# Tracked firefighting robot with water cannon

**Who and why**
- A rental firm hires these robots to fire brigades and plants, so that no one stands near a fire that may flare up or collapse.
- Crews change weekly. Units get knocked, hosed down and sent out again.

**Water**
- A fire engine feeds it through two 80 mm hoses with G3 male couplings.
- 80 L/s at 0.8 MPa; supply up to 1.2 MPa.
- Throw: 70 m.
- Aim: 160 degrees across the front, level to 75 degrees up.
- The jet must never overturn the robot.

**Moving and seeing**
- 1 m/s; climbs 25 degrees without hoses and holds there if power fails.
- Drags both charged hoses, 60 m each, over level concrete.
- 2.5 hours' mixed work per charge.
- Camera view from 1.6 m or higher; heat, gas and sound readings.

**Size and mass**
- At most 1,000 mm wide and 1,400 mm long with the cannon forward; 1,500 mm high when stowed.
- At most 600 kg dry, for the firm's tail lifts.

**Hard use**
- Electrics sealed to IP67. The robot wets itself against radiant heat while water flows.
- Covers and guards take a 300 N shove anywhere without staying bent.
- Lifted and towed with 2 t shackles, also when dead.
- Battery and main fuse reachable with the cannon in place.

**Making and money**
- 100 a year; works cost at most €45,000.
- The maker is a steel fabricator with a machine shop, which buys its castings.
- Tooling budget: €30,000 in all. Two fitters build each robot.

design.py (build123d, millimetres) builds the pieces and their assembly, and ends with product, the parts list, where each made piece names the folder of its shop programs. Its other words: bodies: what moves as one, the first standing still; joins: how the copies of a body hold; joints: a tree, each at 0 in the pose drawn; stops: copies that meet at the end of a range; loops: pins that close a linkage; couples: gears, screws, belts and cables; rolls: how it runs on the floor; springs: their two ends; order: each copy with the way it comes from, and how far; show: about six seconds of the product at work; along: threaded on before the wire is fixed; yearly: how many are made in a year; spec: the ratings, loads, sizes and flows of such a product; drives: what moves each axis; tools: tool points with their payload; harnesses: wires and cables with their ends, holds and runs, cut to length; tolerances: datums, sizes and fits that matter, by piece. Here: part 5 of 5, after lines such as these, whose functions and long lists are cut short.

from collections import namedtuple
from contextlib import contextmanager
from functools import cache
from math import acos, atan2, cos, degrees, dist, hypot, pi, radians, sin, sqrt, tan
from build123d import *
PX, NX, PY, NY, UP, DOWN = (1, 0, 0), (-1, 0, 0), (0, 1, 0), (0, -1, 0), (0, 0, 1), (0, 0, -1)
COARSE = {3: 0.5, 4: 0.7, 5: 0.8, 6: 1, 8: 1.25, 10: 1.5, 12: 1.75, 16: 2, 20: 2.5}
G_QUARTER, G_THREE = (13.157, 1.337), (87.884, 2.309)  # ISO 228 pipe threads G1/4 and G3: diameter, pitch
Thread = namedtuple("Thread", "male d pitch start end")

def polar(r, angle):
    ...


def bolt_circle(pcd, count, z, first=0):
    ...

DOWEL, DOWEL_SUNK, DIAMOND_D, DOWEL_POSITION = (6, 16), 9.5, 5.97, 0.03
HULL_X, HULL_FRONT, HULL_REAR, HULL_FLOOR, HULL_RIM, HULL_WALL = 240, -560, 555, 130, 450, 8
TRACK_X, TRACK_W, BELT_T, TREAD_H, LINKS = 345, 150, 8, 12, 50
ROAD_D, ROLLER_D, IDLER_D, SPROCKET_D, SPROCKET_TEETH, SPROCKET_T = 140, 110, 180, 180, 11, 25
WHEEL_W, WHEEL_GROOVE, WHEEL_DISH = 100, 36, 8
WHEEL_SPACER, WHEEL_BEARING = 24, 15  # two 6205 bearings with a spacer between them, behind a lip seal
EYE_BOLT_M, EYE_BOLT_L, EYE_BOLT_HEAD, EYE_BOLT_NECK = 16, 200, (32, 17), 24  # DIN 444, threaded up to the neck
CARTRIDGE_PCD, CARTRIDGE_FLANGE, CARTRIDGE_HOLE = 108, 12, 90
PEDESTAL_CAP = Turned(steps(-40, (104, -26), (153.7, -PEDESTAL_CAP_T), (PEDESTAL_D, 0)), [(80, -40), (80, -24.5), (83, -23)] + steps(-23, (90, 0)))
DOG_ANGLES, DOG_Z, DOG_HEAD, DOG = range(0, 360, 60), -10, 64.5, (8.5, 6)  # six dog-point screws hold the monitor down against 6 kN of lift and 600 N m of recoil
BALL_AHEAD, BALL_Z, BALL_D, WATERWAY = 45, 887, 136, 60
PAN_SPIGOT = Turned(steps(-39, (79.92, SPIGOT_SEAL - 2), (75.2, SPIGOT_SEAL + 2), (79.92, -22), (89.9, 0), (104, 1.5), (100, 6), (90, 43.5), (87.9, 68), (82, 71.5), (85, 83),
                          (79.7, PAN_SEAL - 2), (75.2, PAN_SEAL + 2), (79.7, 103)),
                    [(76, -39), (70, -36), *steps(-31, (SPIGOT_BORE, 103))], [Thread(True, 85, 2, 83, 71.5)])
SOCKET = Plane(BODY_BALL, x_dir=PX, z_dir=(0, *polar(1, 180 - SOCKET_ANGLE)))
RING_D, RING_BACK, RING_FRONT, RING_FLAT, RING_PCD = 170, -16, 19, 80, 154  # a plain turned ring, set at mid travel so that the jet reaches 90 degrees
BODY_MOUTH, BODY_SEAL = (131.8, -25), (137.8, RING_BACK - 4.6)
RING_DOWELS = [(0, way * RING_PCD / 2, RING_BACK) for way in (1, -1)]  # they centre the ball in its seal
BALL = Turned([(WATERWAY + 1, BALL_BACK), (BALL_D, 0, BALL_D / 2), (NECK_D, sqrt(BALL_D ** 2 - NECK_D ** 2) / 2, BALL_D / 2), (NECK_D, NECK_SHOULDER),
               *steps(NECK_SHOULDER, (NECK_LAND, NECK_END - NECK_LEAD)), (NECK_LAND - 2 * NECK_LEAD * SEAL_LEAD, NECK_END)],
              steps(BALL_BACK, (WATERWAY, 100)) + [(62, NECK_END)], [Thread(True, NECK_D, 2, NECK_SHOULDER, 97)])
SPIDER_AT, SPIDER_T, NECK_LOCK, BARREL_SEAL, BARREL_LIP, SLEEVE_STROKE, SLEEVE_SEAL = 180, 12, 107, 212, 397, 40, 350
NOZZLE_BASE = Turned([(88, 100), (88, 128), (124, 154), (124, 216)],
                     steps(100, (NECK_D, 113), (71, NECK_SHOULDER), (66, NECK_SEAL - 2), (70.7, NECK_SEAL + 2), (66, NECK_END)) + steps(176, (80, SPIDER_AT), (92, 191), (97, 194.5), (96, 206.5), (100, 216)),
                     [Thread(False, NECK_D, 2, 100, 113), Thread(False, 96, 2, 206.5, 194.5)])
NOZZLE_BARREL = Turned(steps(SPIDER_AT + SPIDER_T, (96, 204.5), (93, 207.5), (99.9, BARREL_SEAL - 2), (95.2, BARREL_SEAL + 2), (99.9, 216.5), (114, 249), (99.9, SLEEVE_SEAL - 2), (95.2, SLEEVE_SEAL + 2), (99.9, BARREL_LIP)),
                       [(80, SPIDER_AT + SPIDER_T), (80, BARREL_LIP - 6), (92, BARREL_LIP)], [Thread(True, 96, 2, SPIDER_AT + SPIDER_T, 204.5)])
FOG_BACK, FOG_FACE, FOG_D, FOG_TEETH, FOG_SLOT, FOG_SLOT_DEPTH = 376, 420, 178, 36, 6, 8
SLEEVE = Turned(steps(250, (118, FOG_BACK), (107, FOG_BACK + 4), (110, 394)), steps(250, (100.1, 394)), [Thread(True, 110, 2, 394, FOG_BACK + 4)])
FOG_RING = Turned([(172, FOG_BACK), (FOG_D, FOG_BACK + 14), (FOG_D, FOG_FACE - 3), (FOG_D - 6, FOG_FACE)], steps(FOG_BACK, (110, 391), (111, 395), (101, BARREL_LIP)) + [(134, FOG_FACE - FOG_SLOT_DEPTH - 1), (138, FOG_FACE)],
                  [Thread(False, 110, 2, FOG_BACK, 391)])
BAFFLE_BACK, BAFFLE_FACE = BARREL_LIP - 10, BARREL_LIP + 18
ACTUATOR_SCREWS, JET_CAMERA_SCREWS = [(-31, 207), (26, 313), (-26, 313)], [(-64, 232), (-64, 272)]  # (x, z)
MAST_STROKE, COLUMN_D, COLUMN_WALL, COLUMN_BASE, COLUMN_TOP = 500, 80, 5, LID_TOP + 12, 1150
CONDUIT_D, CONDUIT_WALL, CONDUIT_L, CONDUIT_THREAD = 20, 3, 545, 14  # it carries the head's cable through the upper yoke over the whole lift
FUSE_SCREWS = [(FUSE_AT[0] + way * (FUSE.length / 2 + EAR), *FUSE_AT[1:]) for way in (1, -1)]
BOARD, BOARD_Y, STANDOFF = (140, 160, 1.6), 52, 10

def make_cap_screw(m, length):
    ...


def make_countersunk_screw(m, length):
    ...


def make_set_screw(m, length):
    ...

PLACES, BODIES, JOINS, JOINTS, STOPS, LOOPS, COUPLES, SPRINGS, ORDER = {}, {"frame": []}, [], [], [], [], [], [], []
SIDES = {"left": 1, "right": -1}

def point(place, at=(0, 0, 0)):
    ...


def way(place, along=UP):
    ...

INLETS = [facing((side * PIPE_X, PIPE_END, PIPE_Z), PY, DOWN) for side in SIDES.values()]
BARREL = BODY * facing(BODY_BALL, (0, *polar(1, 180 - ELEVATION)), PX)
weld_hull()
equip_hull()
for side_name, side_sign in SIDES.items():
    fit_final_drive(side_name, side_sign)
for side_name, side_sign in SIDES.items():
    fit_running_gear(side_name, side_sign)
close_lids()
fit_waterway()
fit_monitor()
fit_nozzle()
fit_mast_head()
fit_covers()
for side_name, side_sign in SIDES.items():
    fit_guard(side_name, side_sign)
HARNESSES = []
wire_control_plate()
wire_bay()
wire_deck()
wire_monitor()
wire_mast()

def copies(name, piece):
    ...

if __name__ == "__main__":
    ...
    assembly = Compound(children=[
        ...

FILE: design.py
        *copies("Cap screw M4x10", make_cap_screw(4, 10)),  # Cap screw M4x10
        *copies("Cap screw M4x12", make_cap_screw(4, 12)),  # Cap screw M4x12
        *copies("Cap screw M4x16", make_cap_screw(4, 16)),  # Cap screw M4x16
        *copies("Cap screw M5x10", make_cap_screw(5, 10)),  # Cap screw M5x10
        *copies("Cap screw M5x12", make_cap_screw(5, 12)),  # Cap screw M5x12
        *copies("Cap screw M6x16", make_cap_screw(6, 16)),  # Cap screw M6x16
        *copies("Cap screw M6x40", make_cap_screw(6, 40)),  # Cap screw M6x40
        *copies("Cap screw M6x90", make_cap_screw(6, 90)),  # Cap screw M6x90
        *copies("Cap screw M8x20", make_cap_screw(8, 20)),  # Cap screw M8x20
        *copies("Cap screw M8x25", make_cap_screw(8, 25)),  # Cap screw M8x25
        *copies("Cap screw M10x25", make_cap_screw(10, 25)),  # Cap screw M10x25
        *copies("Countersunk screw M6x16", make_countersunk_screw(6, 16)),  # Countersunk screw M6x16
        *copies("Countersunk screw M10x30", make_countersunk_screw(10, 30)),  # Countersunk screw M10x30
        *copies("Cover screw M5x16", make_countersunk_screw(5, 16)),  # Cover screw M5x16
        *copies("Guard screw M6x20", make_countersunk_screw(6, 20)),  # Guard screw M6x20
        *copies("Sealing screw M5x16", make_cap_screw(5, 16)),  # Sealing screw M5x16
        *copies("Sealing screw M6x16", make_cap_screw(6, 16)),  # Sealing screw M6x16
        *copies("Sealing screw M8x20", make_cap_screw(8, 20)),  # Sealing screw M8x20
        *copies("Sealing screw M8x35", make_cap_screw(8, 35)),  # Sealing screw M8x35
        *copies("Set screw M5x5", make_set_screw(5, 5)),  # Set screw M5x5
        *copies("Set screw M5x6", make_set_screw(5, 6)),  # Set screw M5x6
        *copies("Set screw M5x10", make_set_screw(5, 10)),  # Set screw M5x10
        *copies("Set screw M8x10", make_set_screw(8, 10)),  # Set screw M8x10
    ])


# ================================================================ Product
S235, S355, STAINLESS, BRONZE, ACETAL = "mild steel S235", "structural steel S355", "stainless steel 304", "phosphor bronze", "acetal (POM)"
ALLOY, SHEET_ALLOY, CAST_ALLOY = "aluminium 6061-T6", "aluminium 5052-H32", "aluminium A356"
RED, GREY, WHITE, BLACK, ANODISED = "#e8231a paint", "#5c5c5e paint", "#ececec paint", "#1c1c1f paint", "#1c1c20 anodised aluminium"
GEAR_MOTOR = "brushless gear motor 48 V 1.8 kW, 135 N m at 120 rpm, with encoder, spring brake with a second release input, and bevel-helical gearbox, hollow shaft 40"
MONITOR_MOTOR = "planetary gear motor 56 mm, 24 V, 66 rpm, 5 N m, IP67, with absolute encoder on RS-485"
MAST_MOTOR = "planetary gear motor 56 mm, 24 V, 420 rpm, 0.9 N m, with encoder"
ACTUATOR = "electric linear actuator 24 V, 600 N, 6 mm/s, stroke 40, IP67, with end switches, potentiometer and through socket"
LEAD_SCREW = "lead screw Tr16x4 with machined and spotted end, plain 16 mm land and bronze nut"
DAMPER = "oil shock absorber, 210 between eyes of 16 bore, stroke 40, with bump stop"


def thread_list(threads):
    spot = lambda end: list(end) if isinstance(end, tuple) else [0, 0, end]
    return {"threads": [{"male": t.male, "d": t.d, "pitch": t.pitch, "from": spot(t.start), "to": spot(t.end)} for t in threads]} if threads else {}


def male(*sizes):
    return [Thread(True, *sizes)]


def female(*sizes):
    return [Thread(False, *sizes)]


def made(folder, material, finish, threads=()):
    return {"folder": folder, "material": material, "finish": finish, **thread_list(threads)}


def bought(name, material, finish, grams, threads=(), **more):
    return {"bought": name, "material": material, "finish": finish, "grams": grams, **thread_list(threads), **more}


def pin_holes(plane, depth, face, bore):
    """The ring's two pin holes, reamed in one set-up and placed from the joint face and the bore; face and bore are (radius, z) on them."""
    spot = lambda x, y, z: point(plane.location, (x, y, z))
    return {"datums": [spot(*polar(r, 45), z) for r, z in (face, bore)],
            "features": [{"at": spot(x, y, z + depth), "d": DOWEL[0], "size": "H7", "position": DOWEL_POSITION} for x, y, z in RING_DOWELS]}


def standard_screw(name, finish="stainless steel", extra=""):
    # The O-ring under a self-sealing head is not drawn
    return {"bought": f"{name} A2-70 with thread lock{extra}", "finish": finish}


product = {
    "name": "Tracked firefighting robot with water cannon",
    "yearly": 100,
    "pieces": {
        "Belly plate": made("belly_plate", S235, GREY),
        "Side plate": made("side_plate", S355, GREY),
        "Deck": made("deck", S235, GREY),
        "Blind boss": made("blind_boss", S355, GREY),
        "Floor rail": made("floor_rail", S235, GREY),
        "Motor rest": made("motor_rest", S235, GREY),
        "Cover lug": made("cover_lug", S235, GREY),
        "Lifting lug": made("lifting_lug", S355, GREY),
        "Pivot pin": made("pivot_pin", S355, GREY),
        "Damper boss": made("damper_boss", S355, GREY),
        "Guard post": made("guard_post", S355, GREY),
        "Roller axle": made("roller_axle", S355, GREY),
        "Front lid": made("front_lid", S235, GREY),
        "Rear lid": made("rear_lid", S235, GREY),
        "Cover post": made("cover_post", S235, GREY),
        "Nose panel": made("nose_panel", ALLOY, RED),
        "Swing arm": made("swing_arm", S355, BLACK),
        "Idler crank": made("idler_crank", S355, BLACK),
        "Arm hub": made("arm_hub", S355, BLACK),
        "Arm axle": made("arm_axle", S355, BLACK),
        "Bearing spacer": made("bearing_spacer", S355, "steel"),
        "Pivot cap": made("pivot_cap", S235, BLACK),
        "Suspension spring": made("suspension_spring", "spring steel", BLACK),
        "Rear suspension spring": made("rear_suspension_spring", "spring steel", BLACK),
        "Front suspension spring": made("front_suspension_spring", "spring steel", BLACK),
        "Road wheel": made("road_wheel", ALLOY, BLACK),
        "Roller": made("roller", ALLOY, BLACK),
        "Idler wheel": made("idler_wheel", ALLOY, BLACK),
        "Road wheel cap": made("road_wheel_cap", ALLOY, WHITE),
        "Roller cap": made("roller_cap", ALLOY, WHITE),
        "Idler wheel cap": made("idler_wheel_cap", ALLOY, WHITE),
        "Bearing cartridge": made("bearing_cartridge", S355, BLACK),
        "Drive shaft": made("drive_shaft", "alloy steel 42CrMo4", "nickel"),
        "Sprocket": made("sprocket", "steel C45", BLACK),
        "Sprocket drum": made("sprocket_drum", ALLOY, BLACK),
        "Shaft end plate": made("shaft_end_plate", S235, BLACK),
        "Track": made("track", "rubber CR", "#2b2b2b rubber"),
        "Guard plate": made("guard_plate", S235, WHITE),
        "Left guard": made("left_guard", SHEET_ALLOY, RED),
        "Right guard": made("right_guard", SHEET_ALLOY, RED),
        "Front cover": made("front_cover", CAST_ALLOY, RED),
        "Left rear cover": made("left_rear_cover", CAST_ALLOY, RED),
        "Right rear cover": made("right_rear_cover", CAST_ALLOY, RED),
        "Camera barrel": made("camera_barrel", ALLOY, RED),
        "Camera bezel": made("camera_bezel", ALLOY, WHITE),
        "Pedestal foot": made("pedestal_foot", STAINLESS, BLACK),
        "Pedestal tube": made("pedestal_tube", STAINLESS, BLACK),
        "Pedestal cap": made("pedestal_cap", STAINLESS, BLACK, PEDESTAL_CAP.threads),
        "Branch pipe": made("branch_pipe", STAINLESS, BLACK),
        "Feed pipe": made("feed_pipe", STAINLESS, BLACK),
        "Inlet socket": made("inlet_socket", STAINLESS, BLACK),
        "Pipe saddle": made("pipe_saddle", STAINLESS, BLACK),
        "Pan spigot": made("pan_spigot", STAINLESS, "stainless steel", PAN_SPIGOT.threads),
        "Pan housing": made("pan_housing", ALLOY, ANODISED),
        "Pan inner spacer": made("pan_inner_spacer", ALLOY, "aluminium"),
        "Pan outer spacer": made("pan_outer_spacer", ALLOY, "aluminium"),
        "Worm": made("worm", "stainless steel 420", "stainless steel"),
        "Hand wheel": made("hand_wheel", ALLOY, ANODISED),
        "Monitor body": made("monitor_body", CAST_ALLOY, RED),
        "Swivel liner": made("swivel_liner", STAINLESS, "stainless steel"),
        "Ball ring": made("ball_ring", ALLOY, ANODISED),
        "Monitor ball": made("monitor_ball", ALLOY, "#d8261a anodised aluminium", BALL.threads),
        "Trunnion": made("trunnion", STAINLESS, "stainless steel"),
        "Tilt shaft": made("tilt_shaft", "alloy steel 42CrMo4", "nickel"),
        "Tilt housing": made("tilt_housing", ALLOY, ANODISED),
        "Tilt cover": made("tilt_cover", ALLOY, ANODISED),
        "Nozzle base": made("nozzle_base", ALLOY, ANODISED, NOZZLE_BASE.threads),
        "Nozzle lug": made("nozzle_lug", SHEET_ALLOY, ANODISED),
        "Nozzle barrel": made("nozzle_barrel", ALLOY, "aluminium", NOZZLE_BARREL.threads),
        "Nozzle sleeve": made("nozzle_sleeve", ALLOY, ANODISED, SLEEVE.threads),
        "Fog ring": made("fog_ring", ALLOY, ANODISED, FOG_RING.threads),
        "Nozzle spider": made("nozzle_spider", STAINLESS, "stainless steel"),
        "Baffle stem": made("baffle_stem", STAINLESS, "stainless steel"),
        "Baffle": made("baffle", ALLOY, "#2c2e36 anodised aluminium"),
        "Nozzle bracket": made("nozzle_bracket", SHEET_ALLOY, ANODISED),
        "Mast foot": made("mast_foot", ALLOY, ANODISED),
        "Mast coupling": made("mast_coupling", "stainless steel 303", "stainless steel"),
        "Mast column": made("mast_column", ALLOY, ANODISED),
        "Mast ram": made("mast_ram", ALLOY, "aluminium"),
        "Mast slider": made("mast_slider", BRONZE, "bronze"),
        "Mast bush": made("mast_bush", ACETAL, "black plastic"),
        "Ram cap": made("ram_cap", ALLOY, "aluminium"),
        "Guide tube": made("guide_tube", ALLOY, ANODISED),
        "Guide rod": made("guide_rod", STAINLESS, "stainless steel"),
        "Lower yoke": made("lower_yoke", ALLOY, ANODISED),
        "Upper yoke": made("upper_yoke", ALLOY, ANODISED),
        "Cable guide front": made("cable_guide_front", S235, BLACK),
        "Cable guide left": made("cable_guide_left", S235, BLACK),
        "Cable guide right": made("cable_guide_right", S235, BLACK),
        "Head plate": made("head_plate", SHEET_ALLOY, ANODISED),
        "Cable conduit": made("cable_conduit", ALLOY, "aluminium", male(CONDUIT_D, 1.5, CONDUIT_THREAD - 2, -2) + female(16, 1.5, -CONDUIT_L, CONDUIT_THREAD - CONDUIT_L)),
        "Sensor head": made("sensor_head", CAST_ALLOY, "#3a3a40 paint"),
        "Head bezel": made("head_bezel", ALLOY, WHITE),
        "Control plate": made("control_plate", SHEET_ALLOY, "aluminium"),
        "Controller board": made("controller_board", "FR4", "green"),
        "Swivel boss": made("swivel_boss", S355, GREY),
        "Tensioner swivel": made("tensioner_swivel", S355, "zinc steel"),
        "Drive reducer": bought(GEAR_MOTOR, "cast iron", GREY, 12500, [Thread(False, 8, COARSE[8], p, (*p[:2], p[2] - 20)) for p in bolt_circle(CARTRIDGE_PCD, 6, -HULL_WALL)]),
        "Drive output": bought(GEAR_MOTOR, "steel", "steel", 1400),
        "Drive motor": bought(GEAR_MOTOR, "steel", BLACK, 10500),
        "Drive brake": bought(GEAR_MOTOR, "steel", BLACK, 2300),
        "Track cords": bought("rubberised steel cord ply 136 x 2, wound endless, 40 cords of 1.2, breaking load 60 kN", "steel", "#2b2b2b rubber", 1500),
        "Damper body": bought(DAMPER, "steel", BLACK, 380, male(30, 1.5, 15, 34)),
        "Damper rod": bought(DAMPER, "steel", "chrome", 190),
        "Preload nut": bought("slotted lock nut KM6, M30 x 1.5", "steel", "zinc steel", 43, female(30, 1.5, 0, 7)),
        "Shoulder screw": bought("shoulder screw ISO 7379 16 x 16, M12, class 12.9, zinc flake coated, with thread lock", "steel", "zinc steel", 71, male(12, 1.75, -16, -34)),
        "Tensioner bolt": bought("eye bolt DIN 444 LB M16 x 200, threaded to the eye, class 8.8, zinc flake coated", "steel", "zinc steel", 330, male(EYE_BOLT_M, COARSE[EYE_BOLT_M], EYE_BOLT_NECK, EYE_BOLT_L)),
        "Tensioner nut": {"bought": "ISO4032 M16"},
        "Crank screw": bought("shoulder screw ISO 7379 16 x 20, M12, class 12.9, zinc flake coated, with thread lock", "steel", "zinc steel", 77, male(12, 1.75, -20, -38)),
        "Pivot bush": bought("flanged plain bush 25 x 28 x 16.5, flange 35, wrapped bronze with grease pockets", "bronze", "bronze", 20),
        "Guide bush": bought("flanged plain bush 20 x 23 x 21.5, flange 30, plastic", ACETAL, "black plastic", 4),
        "Trunnion bush": bought("wrapped composite bush 20 x 23 x 10", "bronze", "bronze", 8),
        "Tilt shaft bush": bought("wrapped composite bush 25 x 28 x 10", "bronze", "bronze", 10),
        "Axle nut": {"bought": "ISO7040 M20"},
        "Bearing 6205 inner ring": bought("ball bearing 6205-2RS C3, 25 x 52 x 15", "steel", "steel", 40),
        "Bearing 6205 outer ring": bought("ball bearing 6205-2RS C3, 25 x 52 x 15", "steel", "steel", 88),
        "Bearing 6201 inner ring": {"bought": "BEARING 6201"},
        "Bearing 6201 outer ring": {"bought": "BEARING 6201"},
        "Bearing 7201 inner ring": bought("stainless angular contact ball bearing 7201 B-2RS, 12 x 32 x 10", "stainless steel 420", "stainless steel", 10),
        "Bearing 7201 outer ring": bought("stainless angular contact ball bearing 7201 B-2RS, 12 x 32 x 10", "stainless steel 420", "stainless steel", 27),
        "Bearing 71804 inner ring": bought("stainless angular contact ball bearing 71804 AC, 20 x 32 x 7", "stainless steel 420", "stainless steel", 6),
        "Bearing 71804 outer ring": bought("stainless angular contact ball bearing 71804 AC, 20 x 32 x 7", "stainless steel 420", "stainless steel", 12),
        "Bearing 6009 inner ring": bought("ball bearing 6009-2RS, 45 x 75 x 16", "steel", "steel", 80),
        "Bearing 6009 outer ring": bought("ball bearing 6009-2RS, 45 x 75 x 16", "steel", "steel", 165),
        "Bearing 71818 inner ring": bought("stainless angular contact ball bearing 71818 AC, 90 x 115 x 13, paired back to back", "stainless steel 420", "stainless steel", 100),
        "Bearing 71818 outer ring": bought("stainless angular contact ball bearing 71818 AC, 90 x 115 x 13, paired back to back", "stainless steel 420", "stainless steel", 180),
        "Circlip 32": bought("internal circlip DIN 472 32 x 1.2", "spring steel", "blackened steel", 2, flexible=True),
        "Circlip 75": bought("internal circlip DIN 472 75 x 2.5", "spring steel", "blackened steel", 19, flexible=True),
        "Circlip 115": bought("internal snap ring (circlip) 115 x 2.5", "spring steel", "blackened steel", 36, flexible=True),
        "Shaft seal": bought("rotary shaft seal 45 x 62 x 8, type AS, nbr", "rubber NBR", "black rubber", 20),
        "Hub seal": bought("rotary shaft seal 32 x 52 x 7, type AS, nbr", "rubber NBR", "black rubber", 16),
        "Mast shaft seal": bought("rotary shaft seal 16 x 32 x 7, type AS, nbr", "rubber NBR", "black rubber", 7),
        "Spindle seal": bought("rotary shaft seal 10 x 22 x 7, type AS, nbr, with stainless spring", "rubber NBR", "black rubber", 4),
        "Pan wiper": bought("metal-cased wiper seal 100 x 108, nbr", "rubber NBR", "black rubber", 12),
        "Mast wiper": bought("metal-cased wiper seal 50 x 60 x 7, nbr", "rubber NBR", "black rubber", 14),
        "Drive key": bought("parallel key DIN 6885 A 12 x 8 x 70", "steel C45", "steel", 51),
        "Pan key": bought("parallel key DIN 6885 A 8 x 7 x 20", STAINLESS, "steel", 8),
        "Tilt key": bought("parallel key DIN 6885 A 8 x 7 x 32", STAINLESS, "steel", 13),
        "Front lid seal": bought("O-ring 465 x 3 NBR", "rubber NBR", "black rubber", 12),
        "Rear lid seal": bought("O-ring 485 x 3 NBR", "rubber NBR", "black rubber", 13),
        "Head seal": bought("O-ring 204 x 2 NBR", "rubber NBR", "black rubber", 2.5),
        "O-ring 14x2": {"bought": "ORING 14x2"},
        "O-ring 25x2.5": {"bought": "ORING 25x2.5"},
        "O-ring 37x2": {"bought": "ORING 37x2"},
        "O-ring 50x2": {"bought": "ORING 50x2"},
        "O-ring 65x3": {"bought": "ORING 65x3"},
        "O-ring 75x3": {"bought": "ORING 75x3"},
        "O-ring 90x3": {"bought": "ORING 90x3"},
        "O-ring 95x3": {"bought": "ORING 95x3"},
        "O-ring 124x2": {"bought": "ORING 124x2"},
        "O-ring 130x4": {"bought": "ORING 130x4"},
        "Dowel": {"bought": "ISO2338 6x16 A2"},
        "Pan stop pin": {"bought": "ISO2338 8x20 A2"},
        "Diamond pin": bought("diamond locating pin 6 x 16, head 5.97, hardened stainless", "stainless steel 420", "stainless steel", 3),
        "Grease nipple": bought("stainless grease nipple M6, DIN 71412 A", STAINLESS, "stainless steel", 3, male(6, 1, 0, -5.5)),
        "Relief fitting": bought("grease relief fitting M6, opens at 0.3 bar", STAINLESS, "stainless steel", 3, male(6, 1, 0, -5.5)),
        "Cover shim": bought("self-adhesive shim washer 5.3 x 10, 0.2 to 1.8 thick", STAINLESS, "stainless steel", 0.4),
        "Washer M10": {"bought": "ISO7089 M10 A2"},
        "Dog screw": bought("set screw with dog point ISO 4028 M12 x 25, A2, with thread lock", STAINLESS, "stainless steel", 15, male(12, 1.75, 0, DOG[1] - 25)),
        "Pan ring nut": bought("self-locking slotted ring nut M85 x 2", STAINLESS, "stainless steel", 260, female(85, 2, 0, 10)),
        "Baffle washer": bought("large washer ISO 7093 M8, A2", STAINLESS, "stainless steel", 6),
        "Hose coupling": bought("swivel fire hose coupling 80 mm with check flap, G3 male", "aluminium", ANODISED, 650, male(*G_THREE, 0, -15)),
        "Drain cock": bought("mini ball valve G1/4, 16 bar, with thread sealant", STAINLESS, "stainless steel", 70, male(*G_QUARTER, 0, -9)),
        "Curtain nozzle": bought("water curtain deflector nozzle G1/4, with thread sealant", "brass", "brass", 22, male(*G_QUARTER, 0, -8)),
        "Spray nozzle": bought("full cone spray nozzle G1/4, 120 degrees, 25 L/min at 8 bar, short head, with thread sealant", STAINLESS, "blackened steel", 14, male(*G_QUARTER, 0, -12)),
        "Pressure transmitter": bought("pressure transmitter 24 V, 0 to 16 bar, 1 to 10 V, G1/4, IP67, with thread sealant", STAINLESS, "stainless steel", 60, male(*G_QUARTER, 0, -10)),
        "Monitor motor": bought(MONITOR_MOTOR, "steel", BLACK, 1300),
        "Monitor motor shaft": bought(MONITOR_MOTOR, "steel", "steel", 35),
        "Pan worm wheel": bought("throated worm wheel, module 2, 66 teeth, for a single-start worm of 26, CuSn12, bore 88 with keyway", BRONZE, "bronze", 1480),
        "Tilt worm wheel": bought("throated worm wheel, module 2, 36 teeth, for a single-start worm of 26, CuSn12, bore 25 with keyway", BRONZE, "bronze", 740),
        "Mast motor": bought(MAST_MOTOR, "steel", BLACK, 1200),
        "Mast motor shaft": bought(MAST_MOTOR, "steel", "steel", 35),
        "Nozzle actuator": bought(ACTUATOR, "aluminium", BLACK, 850),
        "Nozzle actuator rod": bought(ACTUATOR, STAINLESS, "stainless steel", 120, male(8, 1.25, FOG_BACK, FOG_BACK + 12)),
        "Lead screw": bought(LEAD_SCREW, "steel", "steel", 760),
        "Lead nut": bought(LEAD_SCREW, "bronze", "bronze", 170, male(28, 1.5, 0, 18)),
        "Battery": bought("lithium battery pack 48 V 100 Ah with BMS protection, thermistors, fused charging port and two folding handles", "steel", "#27466e paint", 46000,
                          [Thread(False, 4, COARSE[4], p, (*p[:2], p[2] - 9)) for p in FUSE_SCREWS]),
        "Battery pad": bought("self-adhesive foam strip 60 x 30", "foam", "black", 60),
        "Main fuse": bought("covered fuse holder with 160 A 58 V slow fuse", "PBT-GF30 V0", "black plastic", 140),
        "Contactor box": bought("DC contactor 48 V 200 A, 24 V coil, with precharge, bus terminals and 10 A fused auxiliary outlet", "PBT-GF30 V0", "black plastic", 800),
        "Motor driver": bought("brushless servo driver 48 V, 45 A, 100 A peak, CAN, with brake output", "aluminium", ANODISED, 1000),
        "Converter": bought("DC-DC converter 48 V to 24 V, 10 A", "aluminium", "aluminium", 380),
        "Radio": bought("two-channel data and video radio 24 V, 1 km, with three balanced video inputs, diplexer and SMA socket for an outside aerial", "aluminium", "aluminium", 320),
        "Fan": bought("fan 80 mm 24 V 2 W with foot", "PBT-GF30 V0", "black plastic", 110),
        "Standoff": bought("male-female hexagon standoff M3 x 10 + 6, 5.5 across flats", "steel", "zinc steel", 2, male(3, 0.5, 0, -6) + female(3, 0.5, STANDOFF, 3)),
        "Plate stud": bought("slotted pan head screw with shoulder DIN 923 M6 x 6, A2, with thread lock", STAINLESS, "stainless steel", 7, male(6, 1, 0, -9)),
        "Isolator": bought("battery isolator switch 48 V 250 A, IP67, M45", "PA6-GF30 V0", "red plastic", 240, male(45, 1.5, 0, -20)),
        "Charging socket": bought("charging socket 2-pole 60 V 25 A with cap, IP67, M30", "aluminium", "aluminium", 90, male(30, 1.5, 0, -30)),
        "Brake release socket": bought("bulkhead socket 4-pole 60 V 5 A with cap, IP67, M20", "brass", "nickel", 50, male(20, 1.5, 0, -24)),
        "Stop button": bought("emergency stop button 16 mm, 38 mm head, 1 NC, potted, IP67", "PA6", "#e0106a plastic", 55, male(16, 1.5, 0, -30)),
        "Aerial": bought("whip aerial 350 and 433 MHz, bulkhead base M16", STAINLESS, "#9c4a44 paint", 90, male(16, 1.5, 0, -14)),
        "Monitor socket": bought("bulkhead feed-through M17, 14 poles, screened, 4 A, IP67", "brass", "nickel", 45, male(20, 1.5, 0, -18)),
        "Headlight": bought("LED headlight 24 V 6 W, IP68, M20", "aluminium", "white plastic", 70, male(20, 1.5, 0, -24)),
        "Camera": bought("flameproof camera 24 V 2 W, balanced video output, stainless case with window, M30", STAINLESS, "#10201a plastic", 150, male(30, 1.5, 0, -40)),
        "Head camera": bought("flameproof infrared camera 24 V 4 W with window, balanced video output, M45", STAINLESS, "#3c3c44 plastic", 380, male(45, 1.5, 0, -38)),
        "Jet camera": bought("flameproof box camera 24 V 2 W with window, balanced video output", "aluminium", BLACK, 320, [Thread(False, 5, 0.8, (x, -66, z), (x, -75, z)) for x, z in JET_CAMERA_SCREWS]),
        "Range sensor": bought("ultrasonic range sensor 24 V, 3 m, IP67, M20", "PBT-GF30", "#2c2c30 plastic", 35, male(20, 1.5, 0, -30)),
        "Heat sensor": bought("infrared thermometer 24 V, -50 to 350 C, M12", STAINLESS, "#2c2c30 plastic", 25, male(12, 1, 0, -30)),
        "Sound port": bought("sintered flame arrester and sound port M12 x 1, with IP67 membrane and thread sealant", STAINLESS, "stainless steel", 8, male(12, 1, 0, -5)),
        "Gas detector": bought("multi-gas detector 24 V with microphone, RS-485 and video switch", "aluminium", "aluminium", 220),
        "Nose junction": bought("sensor distribution box 6 x M8, IP68", "PBT-GF30", "black plastic", 180),
        "Monitor junction": bought("distribution box M17 to 3 x M12, 4 A, IP68", "aluminium", BLACK, 170),
        "Cable gland": bought("flameproof EMC cable gland M16 x 1.5 for 7 mm cable, IP68", "brass", "nickel", 26, male(16, 1.5, 0, -10)),
        "Thin cable gland": bought("flameproof EMC cable gland M16 x 1.5 for 5 mm cable, IP68", "brass", "nickel", 26, male(16, 1.5, 0, -10)),
        "Tie mount": bought("self-adhesive cable tie mount 25 x 25", "PA6", "black plastic", 2),
        "Panel nut M12": bought("panel nut M12 x 1", STAINLESS, "steel", 4, female(12, 1, 0, 4)),
        "Panel nut M16": bought("panel nut M16 x 1.5", STAINLESS, "steel", 4, female(16, 1.5, 0, 4)),
        "Panel nut M20": bought("panel nut M20 x 1.5", STAINLESS, "steel", 6, female(20, 1.5, 0, 4)),
        "Panel nut M30": bought("panel nut M30 x 1.5", STAINLESS, "steel", 16, female(30, 1.5, 0, 5)),
        "Panel nut M45": bought("panel nut M45 x 1.5", STAINLESS, "steel", 48, female(45, 1.5, 0, 6)),
        "Button screw M5x10": standard_screw("ISO7380 M5x10"),
        "Button screw M6x16": standard_screw("ISO7380 M6x16"),
        "Button screw M8x40": standard_screw("ISO7380 M8x40"),
        "Cap screw M3x6": standard_screw("ISO4762 M3x6"),
        "Cap screw M4x10": standard_screw("ISO4762 M4x10"),
        "Cap screw M4x12": standard_screw("ISO4762 M4x12"),
        "Cap screw M4x16": standard_screw("ISO4762 M4x16"),
        "Cap screw M5x10": standard_screw("ISO4762 M5x10"),
        "Cap screw M5x12": standard_screw("ISO4762 M5x12"),
        "Cap screw M6x16": standard_screw("ISO4762 M6x16"),
        "Cap screw M6x40": standard_screw("ISO4762 M6x40"),
        "Cap screw M6x90": standard_screw("ISO4762 M6x90"),
        "Cap screw M8x20": standard_screw("ISO4762 M8x20"),
        "Cap screw M8x25": standard_screw("ISO4762 M8x25"),
        "Cap screw M10x25": standard_screw("ISO4762 M10x25"),
        "Countersunk screw M6x16": standard_screw("ISO10642 M6x16"),
        "Countersunk screw M10x30": standard_screw("ISO10642 M10x30"),
        "Cover screw M5x16": standard_screw("ISO10642 M5x16", RED),
        "Guard screw M6x20": standard_screw("ISO10642 M6x20", RED),
        "Sealing screw M5x16": standard_screw("ISO4762 M5x16", extra=" and self-sealing head"),

        "Sealing screw M6x16": standard_screw("ISO4762 M6x16", extra=" and self-sealing head"),
        "Sealing screw M8x20": standard_screw("ISO4762 M8x20", extra=" and self-sealing head"),
        "Sealing screw M8x35": standard_screw("ISO4762 M8x35", extra=" and self-sealing head"),
        "Set screw M5x5": standard_screw("ISO4026 M5x5"),
        "Set screw M5x6": standard_screw("ISO4026 M5x6"),
        "Set screw M5x10": standard_screw("ISO4026 M5x10"),
        "Set screw M8x10": standard_screw("ISO4026 M8x10"),
    },
    "bodies": BODIES,
    "joins": JOINS,
    "joints": JOINTS,
    "stops": STOPS + [{"joint": "mast lift", "at": 0, "between": ["Ram cap-1", "Upper yoke-1"]},
                      {"joint": "mast lift", "at": MAST_STROKE, "between": ["Mast slider-1", "Mast bush-1"]},
                      *({"joint": "nozzle pattern", "at": at, "between": ["Nozzle actuator rod-1", "Nozzle actuator-1"]} for at in (0, SLEEVE_STROKE))],
    "loops": LOOPS,
    "couples": COUPLES,
    "springs": SPRINGS,
    "drives": [
        # 5.7 N m x 25 x 0.94; 120 rpm on 11 teeth of 54 mm gives 1.2 m/s
        *({"joint": f"{name} sprocket", "by": [f"Drive reducer-{k}", f"Drive output-{k}"], "rated": 135, "peak": 270, "speed": 720, "brake": True} for k, name in enumerate(SIDES, 1)),
        # 5 N m through self-locking worms of 66 and 36 to 1, at 0.4 efficiency
        {"joint": "monitor pan", "by": ["Monitor motor-1", "Monitor motor shaft-1"], "rated": 130, "peak": 200, "speed": 6},
        {"joint": "monitor tilt", "by": ["Monitor motor-2", "Monitor motor shaft-2"], "rated": 70, "peak": 110, "speed": 11},
        {"joint": "nozzle pattern", "by": ["Nozzle actuator-1", "Nozzle actuator rod-1"], "rated": 600, "peak": 800, "speed": 6},
        # 0.9 N m on a self-locking lead of 4 mm, at 0.35 efficiency; it finds its zero on the lower stop
        {"joint": "mast lift", "by": ["Mast motor-1", "Mast motor shaft-1"], "rated": 490, "peak": 800, "speed": 28},
    ],
    "tools": [{"on": "Baffle-1", "at": point(BARREL, (0, 0, BAFFLE_FACE)), "payload_kg": 2}],  # the water that stands in ball and nozzle
    "rolls": {"along": list(NY), "wheels": []},
    "tolerances": {"together": [["Pedestal cap", "Pan spigot"]],
                   "Monitor body": pin_holes(SOCKET, -4, (RING_PCD / 2, RING_BACK), (BODY_SEAL[0] / 2, RING_BACK - 2)),
                   "Ball ring": pin_holes(Plane.XY, 4, (RING_PCD / 2, RING_BACK), ((BALL_D + 1) / 2, RING_FRONT / 2)),
                   **{wheel: {"features": [{"at": [0, 0, (WHEEL_W + end * (WHEEL_SPACER + WHEEL_BEARING)) / 2], "size": "JS7"} for end in (-1, 1)]}
                      for wheel in ("Road wheel", "Roller", "Idler wheel")}},
    "harnesses": HARNESSES,
    "order": ORDER,
    "show": [
        {"move": {"left sprocket": 360, "right sprocket": 360, "roll": round(pi * (SPROCKET_D + BELT_T))}, "seconds": 1.5},
        {"light": True, "seconds": 0.3},
        {"move": {"mast lift": MAST_STROKE, "monitor tilt": 45}, "seconds": 1.5},
        {"move": {"monitor pan": -65, "nozzle pattern": SLEEVE_STROKE}, "seconds": 1.2},
        {"move": {"monitor pan": 45, "monitor tilt": 20}, "seconds": 1.5},
        {"move": {"monitor pan": 0, "monitor tilt": 0, "nozzle pattern": 0, "mast lift": 0}, "seconds": 1.2},
    ],
    "spec": {
        "grams": 500000,
        "volts": 48, "watts": 1800, "run_hours": 2.5,  # the mean draw on the move; 4.3 kW with both tracks at their rating
        "ip": 67, "use": "vehicle, outdoor, wet",  # of hull, sensor head, gear cases and hubs; the covers are open shrouds
        "mates": [["Inlet socket-1", "G3"], ["Inlet socket-2", "G3"]],
        # The waterway is 60 across in the ball and ends in a ring gap of 10; "bore" is what passes between the spider's arms. The fire engine opens and shuts it
        "flows": [{"of": "water", "bar": 12, "in": point(inlet, (0, 0, 10)), "out": point(BARREL, (0, 30, 370)), "bore": 20} for inlet in INLETS],
        # Recoil is 400 N a bar, 887 above the floor; the robot's weight holds 1720 N m about its last wheels and 2120 about a track's edge.
        # The controller reads the pressure transmitter and keeps a factor of 1.2: the jet may lie level up to 4 bar, and is raised to 18 degrees at 5 bar, 28 at 6, 38 at 8 and 47 at 12.
        # It parks at 50 while there is no pressure or no signal, and goes there when the board's inclinometer shows the hull rearing.
        "loads": [{"on": "Nozzle base-1", "newtons": 3200, "way": way(BARREL, DOWN), "at": point(BARREL, (0, 0, SPIDER_AT))},  # recoil at 80 L/s and 0.8 MPa
                  {"in": "Pedestal tube-1", "bar": 12}, {"in": "Monitor body-1", "bar": 12}],
    },
}
